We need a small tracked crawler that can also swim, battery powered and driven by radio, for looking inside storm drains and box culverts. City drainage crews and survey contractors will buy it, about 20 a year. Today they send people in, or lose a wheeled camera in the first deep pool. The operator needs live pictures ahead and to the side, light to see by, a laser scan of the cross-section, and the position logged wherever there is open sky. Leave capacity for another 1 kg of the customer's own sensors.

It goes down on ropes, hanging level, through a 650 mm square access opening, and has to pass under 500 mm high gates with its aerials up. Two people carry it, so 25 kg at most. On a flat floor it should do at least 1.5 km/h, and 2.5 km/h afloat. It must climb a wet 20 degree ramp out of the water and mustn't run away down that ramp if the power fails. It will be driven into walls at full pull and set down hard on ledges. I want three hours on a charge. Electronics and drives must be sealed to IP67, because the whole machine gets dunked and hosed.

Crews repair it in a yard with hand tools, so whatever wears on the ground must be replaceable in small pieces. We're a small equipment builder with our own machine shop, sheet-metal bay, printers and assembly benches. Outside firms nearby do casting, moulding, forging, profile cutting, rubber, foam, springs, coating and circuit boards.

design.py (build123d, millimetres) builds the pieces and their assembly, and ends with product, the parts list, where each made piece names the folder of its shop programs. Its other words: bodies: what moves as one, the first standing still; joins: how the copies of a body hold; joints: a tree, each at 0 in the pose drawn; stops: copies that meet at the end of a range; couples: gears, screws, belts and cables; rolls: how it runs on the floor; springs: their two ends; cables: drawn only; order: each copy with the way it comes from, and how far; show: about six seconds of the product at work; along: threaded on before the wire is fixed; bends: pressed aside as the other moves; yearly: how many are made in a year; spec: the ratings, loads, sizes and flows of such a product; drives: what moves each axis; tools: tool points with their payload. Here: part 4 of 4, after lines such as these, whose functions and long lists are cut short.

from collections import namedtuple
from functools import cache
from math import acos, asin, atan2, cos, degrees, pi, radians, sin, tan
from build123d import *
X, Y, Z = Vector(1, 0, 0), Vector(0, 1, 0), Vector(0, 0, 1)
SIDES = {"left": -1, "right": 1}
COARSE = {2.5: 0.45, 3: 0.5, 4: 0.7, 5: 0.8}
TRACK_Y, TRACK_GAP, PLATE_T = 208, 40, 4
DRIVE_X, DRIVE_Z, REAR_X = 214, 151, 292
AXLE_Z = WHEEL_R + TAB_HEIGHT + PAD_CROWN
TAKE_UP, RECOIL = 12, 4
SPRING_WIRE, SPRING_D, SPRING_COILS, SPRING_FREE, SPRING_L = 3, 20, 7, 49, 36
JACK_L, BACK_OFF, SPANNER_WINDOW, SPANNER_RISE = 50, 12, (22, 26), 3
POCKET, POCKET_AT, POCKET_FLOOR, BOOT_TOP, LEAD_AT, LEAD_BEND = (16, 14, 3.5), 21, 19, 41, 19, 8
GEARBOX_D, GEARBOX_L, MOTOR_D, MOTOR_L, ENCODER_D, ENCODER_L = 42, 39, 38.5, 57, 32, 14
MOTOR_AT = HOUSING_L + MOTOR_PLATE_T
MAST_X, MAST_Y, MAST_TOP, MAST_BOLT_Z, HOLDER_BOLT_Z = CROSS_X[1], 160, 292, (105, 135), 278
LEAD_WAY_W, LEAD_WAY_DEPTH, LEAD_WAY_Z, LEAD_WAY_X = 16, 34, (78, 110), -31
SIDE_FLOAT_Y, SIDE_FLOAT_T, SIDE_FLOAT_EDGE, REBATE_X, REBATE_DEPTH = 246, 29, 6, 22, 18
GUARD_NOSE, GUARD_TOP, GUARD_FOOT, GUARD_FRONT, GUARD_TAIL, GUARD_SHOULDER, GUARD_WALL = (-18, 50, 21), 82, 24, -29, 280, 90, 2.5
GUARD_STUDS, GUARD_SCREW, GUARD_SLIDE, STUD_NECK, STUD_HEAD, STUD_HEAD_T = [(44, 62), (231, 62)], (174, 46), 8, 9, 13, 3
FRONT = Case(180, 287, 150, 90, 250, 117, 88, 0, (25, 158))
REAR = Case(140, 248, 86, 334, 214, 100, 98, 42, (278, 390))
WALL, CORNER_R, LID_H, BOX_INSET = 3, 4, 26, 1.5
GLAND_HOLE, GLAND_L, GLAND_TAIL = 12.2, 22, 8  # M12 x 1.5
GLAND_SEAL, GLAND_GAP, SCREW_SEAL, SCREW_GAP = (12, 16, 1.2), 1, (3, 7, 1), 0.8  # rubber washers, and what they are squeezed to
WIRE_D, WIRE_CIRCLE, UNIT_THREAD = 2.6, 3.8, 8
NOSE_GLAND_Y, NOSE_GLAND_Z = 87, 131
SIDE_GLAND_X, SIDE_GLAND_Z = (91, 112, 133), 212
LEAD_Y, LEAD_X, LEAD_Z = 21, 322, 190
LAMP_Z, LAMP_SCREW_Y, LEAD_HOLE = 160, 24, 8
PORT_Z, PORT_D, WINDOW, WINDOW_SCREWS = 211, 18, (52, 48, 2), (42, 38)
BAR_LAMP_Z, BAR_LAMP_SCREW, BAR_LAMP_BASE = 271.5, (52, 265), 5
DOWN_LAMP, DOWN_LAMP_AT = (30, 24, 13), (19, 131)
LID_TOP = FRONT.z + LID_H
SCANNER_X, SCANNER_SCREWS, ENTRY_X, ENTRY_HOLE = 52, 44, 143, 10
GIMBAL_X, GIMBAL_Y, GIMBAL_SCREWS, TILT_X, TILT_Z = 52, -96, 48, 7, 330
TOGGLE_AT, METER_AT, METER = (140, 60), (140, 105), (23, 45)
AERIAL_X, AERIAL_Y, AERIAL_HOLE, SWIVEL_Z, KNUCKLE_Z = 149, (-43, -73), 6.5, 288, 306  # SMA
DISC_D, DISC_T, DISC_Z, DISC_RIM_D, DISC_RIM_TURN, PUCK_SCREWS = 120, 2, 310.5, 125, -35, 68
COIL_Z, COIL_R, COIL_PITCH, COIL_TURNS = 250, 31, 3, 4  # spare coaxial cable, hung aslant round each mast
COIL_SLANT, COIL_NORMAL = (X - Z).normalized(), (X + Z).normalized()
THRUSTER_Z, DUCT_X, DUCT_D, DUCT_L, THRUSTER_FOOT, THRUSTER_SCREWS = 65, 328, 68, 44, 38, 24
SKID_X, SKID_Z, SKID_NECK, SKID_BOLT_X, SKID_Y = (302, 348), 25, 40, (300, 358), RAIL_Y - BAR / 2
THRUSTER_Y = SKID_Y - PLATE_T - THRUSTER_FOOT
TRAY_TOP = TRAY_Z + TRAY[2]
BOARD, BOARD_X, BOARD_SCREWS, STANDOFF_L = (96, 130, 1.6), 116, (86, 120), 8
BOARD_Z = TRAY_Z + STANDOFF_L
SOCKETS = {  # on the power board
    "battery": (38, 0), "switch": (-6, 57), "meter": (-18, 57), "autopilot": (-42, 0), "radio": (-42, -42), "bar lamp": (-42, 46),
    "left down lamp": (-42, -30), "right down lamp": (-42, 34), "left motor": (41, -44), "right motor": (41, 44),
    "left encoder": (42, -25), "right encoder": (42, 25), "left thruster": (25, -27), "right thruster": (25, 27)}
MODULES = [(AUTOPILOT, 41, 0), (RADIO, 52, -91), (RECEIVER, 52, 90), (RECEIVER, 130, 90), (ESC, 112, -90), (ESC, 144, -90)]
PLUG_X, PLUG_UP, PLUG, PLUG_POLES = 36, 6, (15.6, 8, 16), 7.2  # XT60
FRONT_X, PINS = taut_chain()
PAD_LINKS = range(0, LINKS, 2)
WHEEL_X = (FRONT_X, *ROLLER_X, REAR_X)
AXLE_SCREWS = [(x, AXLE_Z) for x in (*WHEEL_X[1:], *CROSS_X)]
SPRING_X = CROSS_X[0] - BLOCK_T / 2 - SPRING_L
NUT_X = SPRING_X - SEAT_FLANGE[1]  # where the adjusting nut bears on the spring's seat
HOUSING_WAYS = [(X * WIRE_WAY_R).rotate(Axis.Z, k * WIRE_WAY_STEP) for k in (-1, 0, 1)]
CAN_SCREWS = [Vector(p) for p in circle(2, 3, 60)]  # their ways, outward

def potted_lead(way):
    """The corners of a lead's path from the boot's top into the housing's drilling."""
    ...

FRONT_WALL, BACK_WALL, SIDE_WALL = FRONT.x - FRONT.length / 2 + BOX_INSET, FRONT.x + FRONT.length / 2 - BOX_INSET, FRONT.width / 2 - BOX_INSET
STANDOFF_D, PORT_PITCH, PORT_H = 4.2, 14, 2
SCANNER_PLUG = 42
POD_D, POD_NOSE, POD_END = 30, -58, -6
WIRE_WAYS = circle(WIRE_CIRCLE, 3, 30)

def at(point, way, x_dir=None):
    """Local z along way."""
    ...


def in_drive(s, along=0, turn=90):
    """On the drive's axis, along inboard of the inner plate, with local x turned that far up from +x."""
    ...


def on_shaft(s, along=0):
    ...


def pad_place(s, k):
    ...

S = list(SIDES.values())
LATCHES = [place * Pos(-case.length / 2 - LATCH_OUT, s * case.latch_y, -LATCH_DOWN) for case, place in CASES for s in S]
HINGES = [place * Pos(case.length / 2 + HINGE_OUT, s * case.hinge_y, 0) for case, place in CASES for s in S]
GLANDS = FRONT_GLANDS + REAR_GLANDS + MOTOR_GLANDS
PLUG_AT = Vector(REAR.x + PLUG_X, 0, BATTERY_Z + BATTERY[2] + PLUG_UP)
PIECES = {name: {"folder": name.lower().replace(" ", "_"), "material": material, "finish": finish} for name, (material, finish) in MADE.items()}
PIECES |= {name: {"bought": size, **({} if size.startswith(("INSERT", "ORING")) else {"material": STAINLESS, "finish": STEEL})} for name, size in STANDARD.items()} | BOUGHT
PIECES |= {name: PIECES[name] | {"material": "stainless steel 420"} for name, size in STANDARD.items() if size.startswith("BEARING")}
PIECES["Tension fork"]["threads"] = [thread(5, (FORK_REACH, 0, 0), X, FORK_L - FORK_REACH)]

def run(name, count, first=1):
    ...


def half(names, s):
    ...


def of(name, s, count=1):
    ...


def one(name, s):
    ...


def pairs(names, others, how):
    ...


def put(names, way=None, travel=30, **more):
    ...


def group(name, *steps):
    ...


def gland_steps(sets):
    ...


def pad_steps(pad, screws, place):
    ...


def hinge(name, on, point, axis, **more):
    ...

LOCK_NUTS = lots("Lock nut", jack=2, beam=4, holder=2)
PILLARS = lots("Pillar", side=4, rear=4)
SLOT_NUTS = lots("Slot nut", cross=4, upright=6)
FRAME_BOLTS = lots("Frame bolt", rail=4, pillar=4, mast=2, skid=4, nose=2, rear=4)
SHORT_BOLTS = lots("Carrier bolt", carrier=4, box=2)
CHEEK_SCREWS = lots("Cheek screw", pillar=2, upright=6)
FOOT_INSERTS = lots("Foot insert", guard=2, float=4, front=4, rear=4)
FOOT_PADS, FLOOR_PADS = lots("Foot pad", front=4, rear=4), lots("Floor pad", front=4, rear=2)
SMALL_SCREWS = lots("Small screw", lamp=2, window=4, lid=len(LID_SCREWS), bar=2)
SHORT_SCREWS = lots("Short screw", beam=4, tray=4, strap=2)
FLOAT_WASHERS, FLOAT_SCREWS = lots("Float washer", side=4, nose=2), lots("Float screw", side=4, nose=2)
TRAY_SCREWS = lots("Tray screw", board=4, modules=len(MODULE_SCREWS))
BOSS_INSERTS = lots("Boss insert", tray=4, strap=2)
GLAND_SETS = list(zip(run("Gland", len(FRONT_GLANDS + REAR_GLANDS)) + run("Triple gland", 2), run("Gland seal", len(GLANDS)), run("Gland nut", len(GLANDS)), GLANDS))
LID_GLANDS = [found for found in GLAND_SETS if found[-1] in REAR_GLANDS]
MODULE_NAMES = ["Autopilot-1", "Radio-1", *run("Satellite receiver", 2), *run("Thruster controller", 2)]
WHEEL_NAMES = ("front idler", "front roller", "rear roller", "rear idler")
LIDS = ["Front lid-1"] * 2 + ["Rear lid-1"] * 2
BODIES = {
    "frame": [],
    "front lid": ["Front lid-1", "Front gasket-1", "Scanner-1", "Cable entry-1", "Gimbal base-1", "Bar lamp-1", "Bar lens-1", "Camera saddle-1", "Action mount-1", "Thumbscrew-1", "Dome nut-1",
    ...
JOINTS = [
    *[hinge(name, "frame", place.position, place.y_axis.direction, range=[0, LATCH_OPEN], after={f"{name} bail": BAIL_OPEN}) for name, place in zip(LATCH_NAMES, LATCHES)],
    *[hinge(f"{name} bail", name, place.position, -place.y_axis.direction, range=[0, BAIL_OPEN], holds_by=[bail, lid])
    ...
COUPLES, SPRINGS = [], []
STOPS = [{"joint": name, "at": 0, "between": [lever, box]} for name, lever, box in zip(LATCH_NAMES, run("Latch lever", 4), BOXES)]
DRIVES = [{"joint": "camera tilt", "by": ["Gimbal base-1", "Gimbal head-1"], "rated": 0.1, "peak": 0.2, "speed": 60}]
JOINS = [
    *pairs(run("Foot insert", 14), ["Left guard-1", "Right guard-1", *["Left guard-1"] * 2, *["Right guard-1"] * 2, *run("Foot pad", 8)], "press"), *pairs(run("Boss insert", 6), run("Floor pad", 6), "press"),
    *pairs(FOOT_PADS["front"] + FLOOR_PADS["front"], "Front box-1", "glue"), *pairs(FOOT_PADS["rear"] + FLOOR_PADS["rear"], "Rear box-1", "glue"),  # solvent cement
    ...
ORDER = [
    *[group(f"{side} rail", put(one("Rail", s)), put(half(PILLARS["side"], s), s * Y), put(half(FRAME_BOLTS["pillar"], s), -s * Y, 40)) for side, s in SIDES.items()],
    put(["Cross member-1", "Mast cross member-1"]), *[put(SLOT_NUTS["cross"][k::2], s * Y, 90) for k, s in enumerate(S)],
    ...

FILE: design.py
for side, s in SIDES.items():
    out, nuts, screws = s * Y, half(SLOT_NUTS["upright"], s), half(CHEEK_SCREWS["upright"], s)
    ORDER += [
        group(f"{side} post", put(one("Post", s)), put(nuts[0], -Z, 80)),
        group(f"{side} mast", put(one("Mast", s)), put(nuts[1:], -Z, 80)),
        group(f"{side} cheek", put(one("Cheek plate", s)), put(of("Anchor standoff", s, 3)[:2], -out, 15), put(f"@{side} post", out), put(screws[0], -out, 20)),
        put(f"@{side} cheek", out), put([*half(CHEEK_SCREWS["pillar"], s), one("Post bolt", s)], out, 45),
        put(f"@{side} mast", out), put(half(FRAME_BOLTS["mast"], s), -Z, 40), put(screws[1:], -out, 20),
    ]
ORDER += [
    group("tray", put("Tray-1"), put(run("Standoff", 4), -Z, 15), put(MODULE_NAMES, Z), put(TRAY_SCREWS["modules"], -Z, 15), put("Power board-1", Z), put(TRAY_SCREWS["board"], Z, 15)),
    group("front box", put("Front box-1"), put(FOOT_PADS["front"], -Z, 10), put(FOOT_INSERTS["front"], -Z, 20), put(FLOOR_PADS["front"], Z, 150), put(BOSS_INSERTS["tray"], Z, 15), put(run("Rubber post", 4), Z, 15),
          put("@tray", Z, 150), put(SHORT_SCREWS["tray"], Z, 15),
          *gland_steps(found for found in GLAND_SETS if found not in LID_GLANDS), put("Vent-1", Y, 15), put("Vent nut-1", -Y, 10),
          put(["Lamp camera-1", *run("Lamp lens", 2)], -X), put(SMALL_SCREWS["lamp"], X, 12), put("Port camera-1", X, 10), put("Window-1", -X),
          put(run("Screw seal", 4), -X, 10), put(SMALL_SCREWS["window"], -X, 15),
          put(run("Down lamp", 2), -Z), *[put(one("Ring clip", s), s * Y) for s in S]),
    group("nose", put("Nose bracket-1"), put(run("Clinch nut", 2, 5), X, 10), put("Nose float-1", -X), put(FLOAT_WASHERS["nose"], -X, 80), put(FLOAT_SCREWS["nose"], -X, 80)),
    put("@front box", Z, 200), put("@nose", -X, 50), put(FRAME_BOLTS["nose"] + SHORT_BOLTS["box"], -Z, 45),
]

for side, s in SIDES.items():
    out, Side = s * Y, side.capitalize()
    wheels, sleeves, axles, blocks = of("Wheel", s, 4), of("Bearing sleeve", s, 4), of("Axle", s, 3), of("Track block", s, 2)
    outers, inners = of("Wheel bearing outer ring", s, 8), of("Wheel bearing inner ring", s, 8)
    drive_outers, drive_inners = of("Drive bearing outer ring", s, 2), of("Drive bearing inner ring", s, 2)
    collars, axle_screws, pads = of("Collar", s, 6), of("Axle screw", s, 2 * len(AXLE_SCREWS)), of("Pad", s, len(PAD_LINKS))
    shoes, pad_screws, seals = of("Pad shoe", s, len(PAD_LINKS)), of("Pad screw", s, 2 * len(PAD_LINKS)), of("Shaft seal", s, 2)
    pad_places = [pad_place(s, k) for k in PAD_LINKS]
    jack_nut, anchors, end_screw = half(LOCK_NUTS["jack"], s), of("Anchor standoff", s, 3), of("End screw", s)
    drive, tension, jack, bushes = f"{side} drive", f"{side} tension", f"{side} jack screw", of("Slide bush", s, 2)
    set_screws, keyway, across = of("Set screw", s, 2), on_shaft(s).x_axis.direction, on_shaft(s).y_axis.direction

    BODIES[drive] = [*[one(name, s) for name in ("Drive shaft", "Gearmotor shaft", "Key", "Sprocket", "End cap")], *set_screws, *end_screw, *drive_inners]
    BODIES[tension] = [one("Tension fork", s), one("Front axle", s), one("Jack screw", s), *bushes, *of("Shim", s, 2), sleeves[0], *inners[:2]]
    BODIES[jack] = [*jack_nut, one("Spring seat", s)]
    BODIES[f"{side} propeller"] = of("Propeller", s)
    JOINTS += [
        hinge(drive, "frame", (DRIVE_X, s * TRACK_Y, DRIVE_Z), -Y),
        {"name": tension, "type": "slide", "on": "frame", "moves": tension, "at": [FRONT_X, s * TRACK_Y, AXLE_Z], "axis": list(X), "range": [-TAKE_UP, RECOIL]},
        {"name": jack, "type": "screw", "on": tension, "moves": jack, "at": [NUT_X, s * TRACK_Y, AXLE_Z], "axis": list(X), "pitch": COARSE[5],
         "range": [travel / COARSE[5] * 360 for travel in (-BACK_OFF, RECOIL)], "holds_by": [*jack_nut, one("Jack screw", s)]},
        hinge(f"{side} propeller", "frame", (DUCT_X, s * THRUSTER_Y, THRUSTER_Z), X),
    ]
    STOPS += [{"joint": tension, "at": -TAKE_UP, "between": [bushes[1], one("Outer plate", s)]}, {"joint": tension, "at": RECOIL, "between": [one("Spring seat", s), blocks[0]]}]
    SPRINGS.append({"copy": one("Idler spring", s), "from": [jack, [SPRING_X, s * TRACK_Y, AXLE_Z]], "to": ["frame", [SPRING_X + SPRING_L, s * TRACK_Y, AXLE_Z]]})
    for k, (name, x) in enumerate(zip(WHEEL_NAMES, WHEEL_X)):
        BODIES[f"{side} {name}"] = [wheels[k], *outers[2 * k:2 * k + 2]]
        JOINTS.append(hinge(f"{side} {name}", "frame" if k else tension, (x, s * TRACK_Y, AXLE_Z), -Y))
        COUPLES.append({"follows": f"{side} {name}", "drive": drive, "between": [wheels[k], one("Sprocket", s)], "belt": one("Chain", s)})
    DRIVES += [{"joint": drive, "by": [one("Gearmotor", s), one("Gearmotor shaft", s)], "rated": 2, "peak": 6, "speed": 1050},
               {"joint": f"{side} propeller", "by": [one("Thruster", s), one("Propeller", s)], "rated": 0.2, "peak": 0.3, "speed": 30000}]
    JOINS += [
        *pairs(outers, [wheel for wheel in wheels for _ in range(2)], "press"), *pairs(drive_inners, one("Drive shaft", s), "press"),
        *pairs(seals + of("Dowel", s), one("Bearing housing", s), "press"), *pairs(set_screws + end_screw, one("Drive shaft", s), "glue"),
        *pairs(pads, shoes, "overmould"), [one("Lead boot", s), one("Bearing housing", s), "glue"],
        *pairs(anchors, [one("Cheek plate", s)] * 2 + of("Float carrier", s), "press"),
        [one("Jack screw", s), one("Tension fork", s), "glue"],
    ]
    ORDER += [
        put(one("Lowering chain", s), in_place="threaded"), put(of("Anchor bolt", s, 3)[:2], out),
        group(f"{side} shaft", put(one("Drive shaft", s)), put([drive_outers[0], drive_inners[0]], out, 50), put([drive_outers[1], drive_inners[1]], -out, 20)),
        group(f"{side} motor", put([one("Gearmotor", s), one("Gearmotor shaft", s)]), put(one("Motor plate", s), out, 35), put(of("Motor screw", s, 4), out, 20),
              put(f"@{side} shaft", out, 30), put(set_screws[0], keyway, 15), put(set_screws[1], across, 15)),
        group(f"{side} drive unit", put(one("Bearing housing", s)), put(one("Lead boot", s), in_place="poured"), put(seals[1], out, 20), put(seals[0], out, 15),
              put(of("Dowel", s), -out, 15), put(one("O-ring", s), -out, 25), put(f"@{side} motor", -out, 90), put(of("Flange screw", s, 6), -out, 120), put(one("Motor can", s), -out, 150),
              *[put(copy, (in_drive(s) * at((0, 0, 0), way)).z_axis.direction, 12) for copy, way in zip(of("Can screw", s, 3), CAN_SCREWS)]),
        *[group(f"{side} wheel {k + 1}", put(wheels[k]), put([outers[2 * k], inners[2 * k]], -out, 15), put(sleeves[k], out), put([outers[2 * k + 1], inners[2 * k + 1]], out, 15)) for k in range(4)],
        group(f"{side} jack", put(one("Jack screw", s)), put(jack_nut, -X, 40)),
        group(f"{side} tensioner", put(one("Tension fork", s)), put(f"@{side} wheel 1", -X, 50), put(of("Shim", s, 2), -X, 40), put(one("Front axle", s), out, 55),
              put(bushes[0], -out, 10), put(bushes[1], out, 10), put(f"@{side} jack", X, 25), put(one("Spring seat", s), X, 25), put(one("Idler spring", s), X, 60), put(blocks[0], X, 25)),
        *[group(pad, put(shoe), put(pad, place.z_axis.direction, 12)) for pad, shoe, place in zip(pads, shoes, pad_places)],
        group(f"{side} belt", put(one("Sprocket", s)), put(one("Chain", s), in_place="wound"),  # at the bench; the wheels are then set into its loop
              *[step for n, place in enumerate(pad_places) for step in pad_steps(pads[n], pad_screws[2 * n:2 * n + 2], place)],
              *[put(f"@{side} {name}", path=[[x, 0, 12], list(out * 70)]) for name, x in (("tensioner", 52), ("wheel 4", -24), ("wheel 3", 0), ("wheel 2", 8))]),
        group(f"{side} beam", put(one("Track beam", s)), *[put(nut, end * X, 50) for nut, end in zip(of("Beam nut", s, 2), S)], put(half(SHORT_SCREWS["beam"], s), Z, 10)),
        group(f"{side} track", put(one("Inner plate", s)), put(f"@{side} drive unit", -out, 45), put(of("Plate screw", s, 4), out, 20), put(one("Key", s), keyway, 8),
              put([*axles, blocks[1]], out, 10), put([*axle_screws[:3], axle_screws[4]], -out, 20), put(collars[::2], out, 45),
              put(f"@{side} belt", out, 70), put(axle_screws[3], -out, 20), put(one("End cap", s), out, 10), put(end_screw, out, 20),
              put(collars[1::2], out, 15), put(f"@{side} beam", out, 60),
              put(one("Outer plate", s), out, 15), put(axle_screws[len(AXLE_SCREWS):], out, 20),
              put(of("Beam bolt", s, 2), out, 70), put(half(LOCK_NUTS["beam"], s), -out, 20)),
        put(f"@{side} track", out, 200), put(of("Long bolt", s, 2), out, 70),
        put("Can clamp-1", Y, 30) if s < 0 else put(run("Pinch screw", 2), Z, 30),  # slipped onto the first can, and drawn shut when the second is in
        group(f"{side} flank", put(f"{Side} guard-1"), put(half(FOOT_INSERTS["guard"], s), -out, 15), put(half(FOOT_INSERTS["float"], s), out, 15), put(f"{Side} side float-1", out),
              put(half(FLOAT_WASHERS["side"], s), out), put(half(FLOAT_SCREWS["side"], s), out)),
        put(f"@{side} flank", path=[[-GUARD_SLIDE, 0, 0], [0, 60 * s, 0]]), put(one("Guard screw", s), -out, 60),
        group(f"{side} tail float", put(one("Float carrier", s)), put(anchors[2], -out, 15), put(one("Tail float", s), out), put(one("Float tape", s), out),
              put(one("Rear chain", s), out), put(of("Anchor bolt", s, 3)[2], out)),
        put(f"@{side} tail float", X, 200), put(half(SHORT_BOLTS["carrier"], s), -Z, 35),
    ]

ORDER += [
    group("rear box", put("Rear box-1"), put(FOOT_PADS["rear"], -Z, 10), put(FOOT_INSERTS["rear"], -Z, 20), put(run("Pillar stud", 4), -Z, 20), put(PILLARS["rear"], -Z, 20),
          put(FLOOR_PADS["rear"], Z, 100), put(BOSS_INSERTS["strap"], Z, 15), put(run("Battery chock", 2), Z, 100), put("Battery pad-1", Z, 100), put("Middle float-1", -Z, 80)),
    put("@rear box", Z, 150), put(FRAME_BOLTS["rear"], -Z, 40), put("Belly float-1", -Z, 80),
    put("Battery-1", Z, 100), put("Battery strap-1", Z, 100), put(SHORT_SCREWS["strap"], Z, 15), put("Battery plug-1", -X, 12),
    group("switch", put("Toggle switch-1"), put("Switch seal-1", Z, 25)),
    group("front lid", put("Front lid-1"), put("Front gasket-1", -Z, 10), put(["Scanner-1", "Cable entry-1", "Voltmeter-1", "Camera saddle-1"], Z), put(["Gimbal base-1", "Gimbal head-1"], Z),
          put(SMALL_SCREWS["lid"], -Z, 15), put(["Bar lamp-1", "Bar lens-1"], -X), put(SMALL_SCREWS["bar"], X, 12), put("@switch", -Z, 25), put("Switch nut-1", Z, 20),
          put(run("Aerial socket", 2), -Z, 20), put(run("Aerial nut", 2), Z, 15), *[put([f"Aerial {name}-{k}" for name in ("plug", "stem", "blade")], Z, 15) for k in (1, 2)],
          put(["Action mount-1", "Action camera-1"], Z), put("Thumbscrew-1", Y), put("Dome nut-1", -Y, 15)),
    group("rear lid", put("Rear lid-1"), put("Rear gasket-1", -Z, 10), *gland_steps(LID_GLANDS), put("Vent-2", -X, 15), put("Vent nut-2", X, 10)),
    put("@front lid", Z, 40), put("@rear lid", Z, 40),
    *[put(copy, -Y if place.position.Y > 0 else Y, 35) for copy, place in zip(run("Hinge pin", 4), HINGES)],
    *[put([lever, bail], -place.x_axis.direction) for lever, bail, place in zip(run("Latch lever", 4), run("Latch bail", 4), LATCHES)],
    *[put(copy, -Y if place.position.Y > 0 else Y) for copy, place in zip(run("Latch pin", 4), LATCHES)],
    put(run("Disc holder", 2), Z, 40), *[step for s in S for step in (put(one("Button bolt", s), s * Y, 45), put(half(LOCK_NUTS["holder"], s), -s * Y, 15))],
    put(run("Cable tie", 2) + run("Coil tie", 4), in_place="tied"), put(run("Ground disc", 2), Z), put(run("Disc rim", 2), in_place="wound"), put(run("Satellite antenna", 2), Z),
    put(run("Antenna screw", 4), Z), put(run("Antenna nut", 4), -Z, 15),
]


INSULATION = {"black": "#17181b plastic", "red": "#d0202a plastic", "yellow": "#e0c020 plastic", "orange": "#e07820 plastic", "grey": "#8a8d92 plastic"}


def cable(d, finish, *way):
    """Led round the corners of way in the widest bends that fit. A point is on the frame, or is (body, point)."""
    bodies = [p[0] if isinstance(p, tuple) and isinstance(p[0], str) else "frame" for p in way]
    points = [Vector(p if body == "frame" else p[1]) for p, body in zip(way, bodies)]
    legs = [b - a for a, b in zip(points, points[1:])]
    heads = [leg.normalized() for leg in legs]
    bent = [False, *[a.dot(b) < 0.9999 for a, b in zip(heads, heads[1:])], False]
    through = [(bodies[0], points[0], heads[0])]
    for k in range(1, len(points) - 1):
        cut = bent[k] * min(legs[k - 1].length / (1 + bent[k - 1]), legs[k].length / (1 + bent[k + 1]), 40)
        through += [(bodies[k], points[k] - heads[k - 1] * cut, heads[k - 1]), (bodies[k], points[k] + heads[k] * cut, heads[k])]
    through.append((bodies[-1], points[-1], heads[-1]))
    apart = [this for last, this in zip([None, *through], through) if last is None or (this[1] - last[1]).length > 0.5]
    return {"d": d, "finish": INSULATION[finish], "through": [[body, list(point), list(head)] for body, point, head in apart]}


def lid(*points, body="front lid"):
    return [(body, p) for p in points]


def through_gland(k, shift=Vector()):
    """Straight through gland k, from inside to outside."""
    point, way = GLANDS[k]
    return [point + shift + way * (GLAND_GAP - GLAND_TAIL), point + shift + way * (GLAND_GAP + GLAND_L)]


def socket(name, along=0):
    return Vector(BOARD_X + SOCKETS[name][0], SOCKETS[name][1] + along, BOARD_Z + BOARD[2])


def port(k, column, row):
    size, x, y = MODULES[k]
    return Vector(x + column * size.length / 4, y + row * PORT_PITCH, TRAY_TOP + size.height + PORT_H)


def above(point, z):
    return Vector(point.X, point.Y, z)


def hop(d, finish, a, b, z):
    return cable(d, finish, a, above(a, z), above(b, z), b)


def looped(d, finish, start, turn, end, top=238, bottom=202):
    """Down from the lid, then out to turn and back in a free loop, which pays out as the lid opens."""
    return cable(d, finish, *lid(*start), above(Vector(start[-1]), top), (*turn, top), (*turn, bottom), above(end, bottom), end)


def coil(s):
    """Round the mast and on toward the front box; on the left a last loop hangs out."""
    quarters = [(-1, -1), (1, -1), (1, 1), (-1, 1)] * COIL_TURNS
    turns = [Vector(MAST_X, s * MAST_Y, COIL_Z) + (COIL_SLANT * a + s * Y * b) * COIL_R + COIL_NORMAL * COIL_PITCH * (COIL_TURNS / 2 - k / 4) for k, (a, b) in enumerate(quarters[:-1])]
    return turns + ([(MAST_X - 25, 190, 240)] if s > 0 else [(236, -190, 226), (244, -182, 201), (300, -180, 201), (300, -186, 240), (254, -198, 262)])


AUTO, LINK, LEFT_RECEIVER, RIGHT_RECEIVER, LEFT_ESC, RIGHT_ESC = range(len(MODULES))
UNDER_LID, GAP_X = LID_TOP - WALL, 251

# Supply: the 24 V pack (30 A fuse inside) feeds the power board by the red and black leads, 4 mm2 each.
#   24 V, 25 A fuse, then the main relay, which the toggle switch works behind a 0.5 A resettable fuse: it stops every drive.
#   Behind the relay, all current passes a 1 milliohm shunt. Its amplifier (0.1 V per A) and an 11:1 divider give the autopilot the pack's current and voltage;
#   it counts the charge, and the radio carries that to the operator for a low-battery warning and return.
#     two H-bridges, 2.8 A rated and limited to 8 A each -> brake relays, which short the motors on stop or loss of power -> track motors, by 1 mm2 leads
#     the motors' Hall encoders, each by a yellow four-core cable (5 V, ground, A, B) -> board -> autopilot
#     two 10 A fuses -> 1.5 mm2 leads -> two thruster controllers, 6 A each, throttled by the autopilot -> thrusters
#     1.1 A resettable fuse -> voltmeter, and by the lamp switch, 0.4 A -> bar lamp and down lamps
#   12 V, 2 A converter -> radio, which feeds the gimbal, the lamp camera and the port camera, and takes their video
#   5 V, 2 A converter -> autopilot, which feeds the scanner and both satellite receivers; 3.3 V from each receiver -> its antenna
# Plugs on the power board: battery XT60, thrusters XT30 female, motors XT30 male, radio (12 V) JST VH, toggle switch JST PH;
#   JST XH with 2 pins for lamps and voltmeter (all 24 V), 4 for the encoders, 16 for the autopilot.
# In each can the three leads are taped along the motor and plug onto its tail.
CABLES = [
    hop(3, "grey", socket("autopilot"), port(AUTO, 1, 0), 160), hop(3, "black", socket("radio"), port(LINK, 1, 1), 160),
    hop(2, "grey", port(AUTO, -1, -2), port(LINK, -1, 1), 155),
    hop(2, "grey", port(AUTO, 1, 2), port(LEFT_RECEIVER, 1, -0.5), 155), hop(2, "grey", port(AUTO, 1, 1), port(RIGHT_RECEIVER, -1, -0.5), 165),
    hop(2, "orange", port(AUTO, 1, -2), port(LEFT_ESC, 1, 0.5), 170), hop(2, "orange", port(AUTO, 1, -1), port(RIGHT_ESC, 1, 0.5), 175),
    hop(6, "black", socket("left thruster"), port(LEFT_ESC, -1, 0.5), 160), hop(6, "black", socket("right thruster"), port(RIGHT_ESC, -1, 0.5), 168),
    cable(3, "black", (FRONT_WALL, 0, LAMP_Z), (25, 0, LAMP_Z), above(port(LINK, -1, 0), 172), port(LINK, -1, 0)),
    cable(3, "black", (FRONT_WALL + WALL + 24, 0, PORT_Z), (48, 0, PORT_Z), above(port(LINK, -1, -1), 185), port(LINK, -1, -1)),
    looped(3, "black", [(GIMBAL_X, GIMBAL_Y, LID_TOP), (GIMBAL_X, GIMBAL_Y, UNDER_LID - 3), (GIMBAL_X, GIMBAL_Y, 254)], (165, -88), port(LINK, 1, -1)),
    looped(4, "black", [(x, 0, BAR_LAMP_SCREW[1]) for x in (FRONT.x - FRONT.length / 2, 12, 45)], (165, -20), socket("bar lamp"), bottom=210),
    *[looped(2, "black", [(AERIAL_X, y, LID_TOP - 12), (AERIAL_X, y, 254)], (25, y), port(LINK, 1, row)) for y, row in zip(AERIAL_Y, (0.2, -0.2))],
    looped(4, "black", [(SCANNER_X + SCANNER_PLUG, 0, LID_TOP + 8), (110, 0, LID_TOP + 8), (ENTRY_X, 0, LID_TOP + 24), (ENTRY_X, 0, LID_TOP + 4), (ENTRY_X, 0, UNDER_LID), (ENTRY_X, 0, 258)],
           (165, 48), port(AUTO, -1, 1)),
    *[looped(3, "black", [(*top, LID_TOP - deep), (*top, 254)], (45, top[1]), socket(name)) for top, deep, name in ((TOGGLE_AT, 18.1, "switch"), (METER_AT, 15, "meter"))],
]

for k, (side, s) in enumerate(SIDES.items()):
    lead, lamp, receiver = socket("battery", s * PLUG_POLES / 2), socket(f"{side} down lamp"), port(LEFT_RECEIVER + k, 1, 0.5)
    esc, coax_gland = port(LEFT_ESC + k, -1, -0.5), 4 + k
    CABLES += [
        cable(5, ("red", "black")[k], PLUG_AT + (-PLUG[2] / 2, s * PLUG_POLES / 2, 0), (280, s * PLUG_POLES / 2, PLUG_AT.Z), (280, s * 70, PLUG_AT.Z), (LEAD_X, s * 70, PLUG_AT.Z),
              (LEAD_X, s * LEAD_Y, PLUG_AT.Z), *lid(*through_gland(8 + k), (LEAD_X, s * LEAD_Y, 284), body="rear lid"), (258, s * LEAD_Y, 281), (220, s * LEAD_Y, 242), (220, s * LEAD_Y, LEAD_Z),
              *reversed(through_gland(6 + k)), (lead.X, s * LEAD_Y, LEAD_Z), above(lead, 150), lead),
        cable(3, "black", lamp, above(lamp, 168), (20, s * NOSE_GLAND_Y, 168), (20, s * NOSE_GLAND_Y, NOSE_GLAND_Z), *through_gland(k), (LEAD_WAY_X, s * NOSE_GLAND_Y, NOSE_GLAND_Z),
              (LEAD_WAY_X, s * NOSE_GLAND_Y, 120), (LEAD_WAY_X, s * NOSE_GLAND_Y, 104), (LEAD_WAY_X, s * NOSE_GLAND_Y, 92), (11, s * NOSE_GLAND_Y, 95.5), (11, s * (DOWN_LAMP_AT[1] - DOWN_LAMP[1] / 2), 96)),
        cable(3, "black", (MAST_X, s * (MAST_Y - 30), DISC_Z + 8), (MAST_X - 18, s * 90, DISC_Z + 18), (MAST_X - 18, s * 90, 280), *coil(s), (205, s * 162, 262), (158, s * 162, 268),
              (SIDE_GLAND_X[2], s * 184, SIDE_GLAND_Z + 6), *reversed(through_gland(coax_gland)), (SIDE_GLAND_X[2], s * 110, SIDE_GLAND_Z), above(receiver, 180), receiver),
        cable(6, "black", esc, above(esc, 165), (SIDE_GLAND_X[k], -110, SIDE_GLAND_Z), *through_gland(2 + k), (SIDE_GLAND_X[k], -190, SIDE_GLAND_Z),
              *([(150, -190, 204), (192, -150, 232)], [(160, -168, 252), (208, -158, 246), (212, -110, 234)])[k], (GAP_X - 12, s * THRUSTER_Y, 228), (GAP_X, s * THRUSTER_Y, 180), (GAP_X, s * THRUSTER_Y, 128),
              (DUCT_X + POD_NOSE + 24, s * THRUSTER_Y, THRUSTER_Z + POD_D / 2)),
    ]
    for colour, use, along, (dy, dz), way in zip(("red", "black", "yellow"), ("motor", "motor", "encoder"), (2.5, -2.5, 0), WIRE_WAYS, [HOUSING_WAYS[n] for n in (1 + s, 1 - s, 1)]):
        start, (tail, tip) = socket(f"{side} {use}", along), through_gland(10 + k, Vector(0, dy, dz))
        top, bend, exit_ = potted_lead(way)
        beside, motor_end = way.normalized() * (GEARBOX_D + WIRE_D + 0.2) / 2, MOTOR_AT + GEARBOX_L + MOTOR_L
        in_drive_unit = [(in_drive(s) * Pos(p)).position for p in (
            top, bend + X * LEAD_BEND, bend, bend + Z * LEAD_BEND, exit_ - Z * 3, exit_, beside + Z * MOTOR_AT, beside + Z * (MOTOR_AT + 3), beside + Z * (motor_end + 2),
            way.normalized() * ENCODER_D / 2 + Z * (motor_end + ENCODER_L - 2))]
        mouth = in_drive_unit[0]
        CABLES.append(cable(WIRE_D, colour, start, above(start, 175), tail - X * 14, tail, tip, (mouth.X, tip.Y, tip.Z), above(mouth, tip.Z), *in_drive_unit))

product = {
    "name": "Tracked amphibious inspection drone",
    "yearly": 20,
    "pieces": PIECES,
    "bodies": BODIES,
    "joins": JOINS,
    "joints": JOINTS,
    "stops": STOPS,
    "couples": COUPLES,
    "springs": SPRINGS,
    "drives": DRIVES,
    "bends": [[bail, lid] for bail, lid in zip(run("Latch bail", 4), LIDS)],
    "tools": [{"on": "Rear lid-1", "at": [300, 0, REAR.z + LID_H], "payload_kg": 1}],  # extra sensors, near the centre of buoyancy; estimated
    "rolls": {"along": list(-X), "wheels": [[f"{side} rear idler", of("Wheel", s, 4)[-1]] for side, s in SIDES.items()], "driven_by": "left rear idler"},
    "cables": CABLES,
    "order": ORDER,
    "show": [
        {"light": True, "seconds": 0.4},
        {"move": {"left drive": 540, "right drive": 540, "camera tilt": -30}, "seconds": 1.8},
        {"move": {"camera tilt": 85}, "seconds": 1.2},
        {"move": {"left propeller": 1080, "right propeller": -1080, "camera tilt": 0}, "seconds": 1.2},
        {"move": {"left drive": 0, "right drive": 0, "left propeller": 2160, "right propeller": -2160}, "seconds": 1.6},
    ],
    "spec": {"size": [540, 550, 430], "grams": 17000, "volts": 24, "watts": 100, "run_hours": 3, "ip": 67,
             "loads": [{"joint": "left drive", "newton_metres": 6}, *[{"on": bolt, "newtons": 103, "way": list(Z)} for bolt in ("Anchor bolt-1", "Anchor bolt-3")],
                       {"on": "Thruster plate-1", "newtons": 250, "way": list(Z), "at": [DUCT_X, 0, SKID_Z]},
                       {"on": "Left guard-1", "newtons": 210, "way": list(X), "at": [GUARD_NOSE[0] - GUARD_NOSE[2], -SIDE_FLOAT_Y - REBATE_DEPTH / 2, GUARD_NOSE[1]]}]},
}
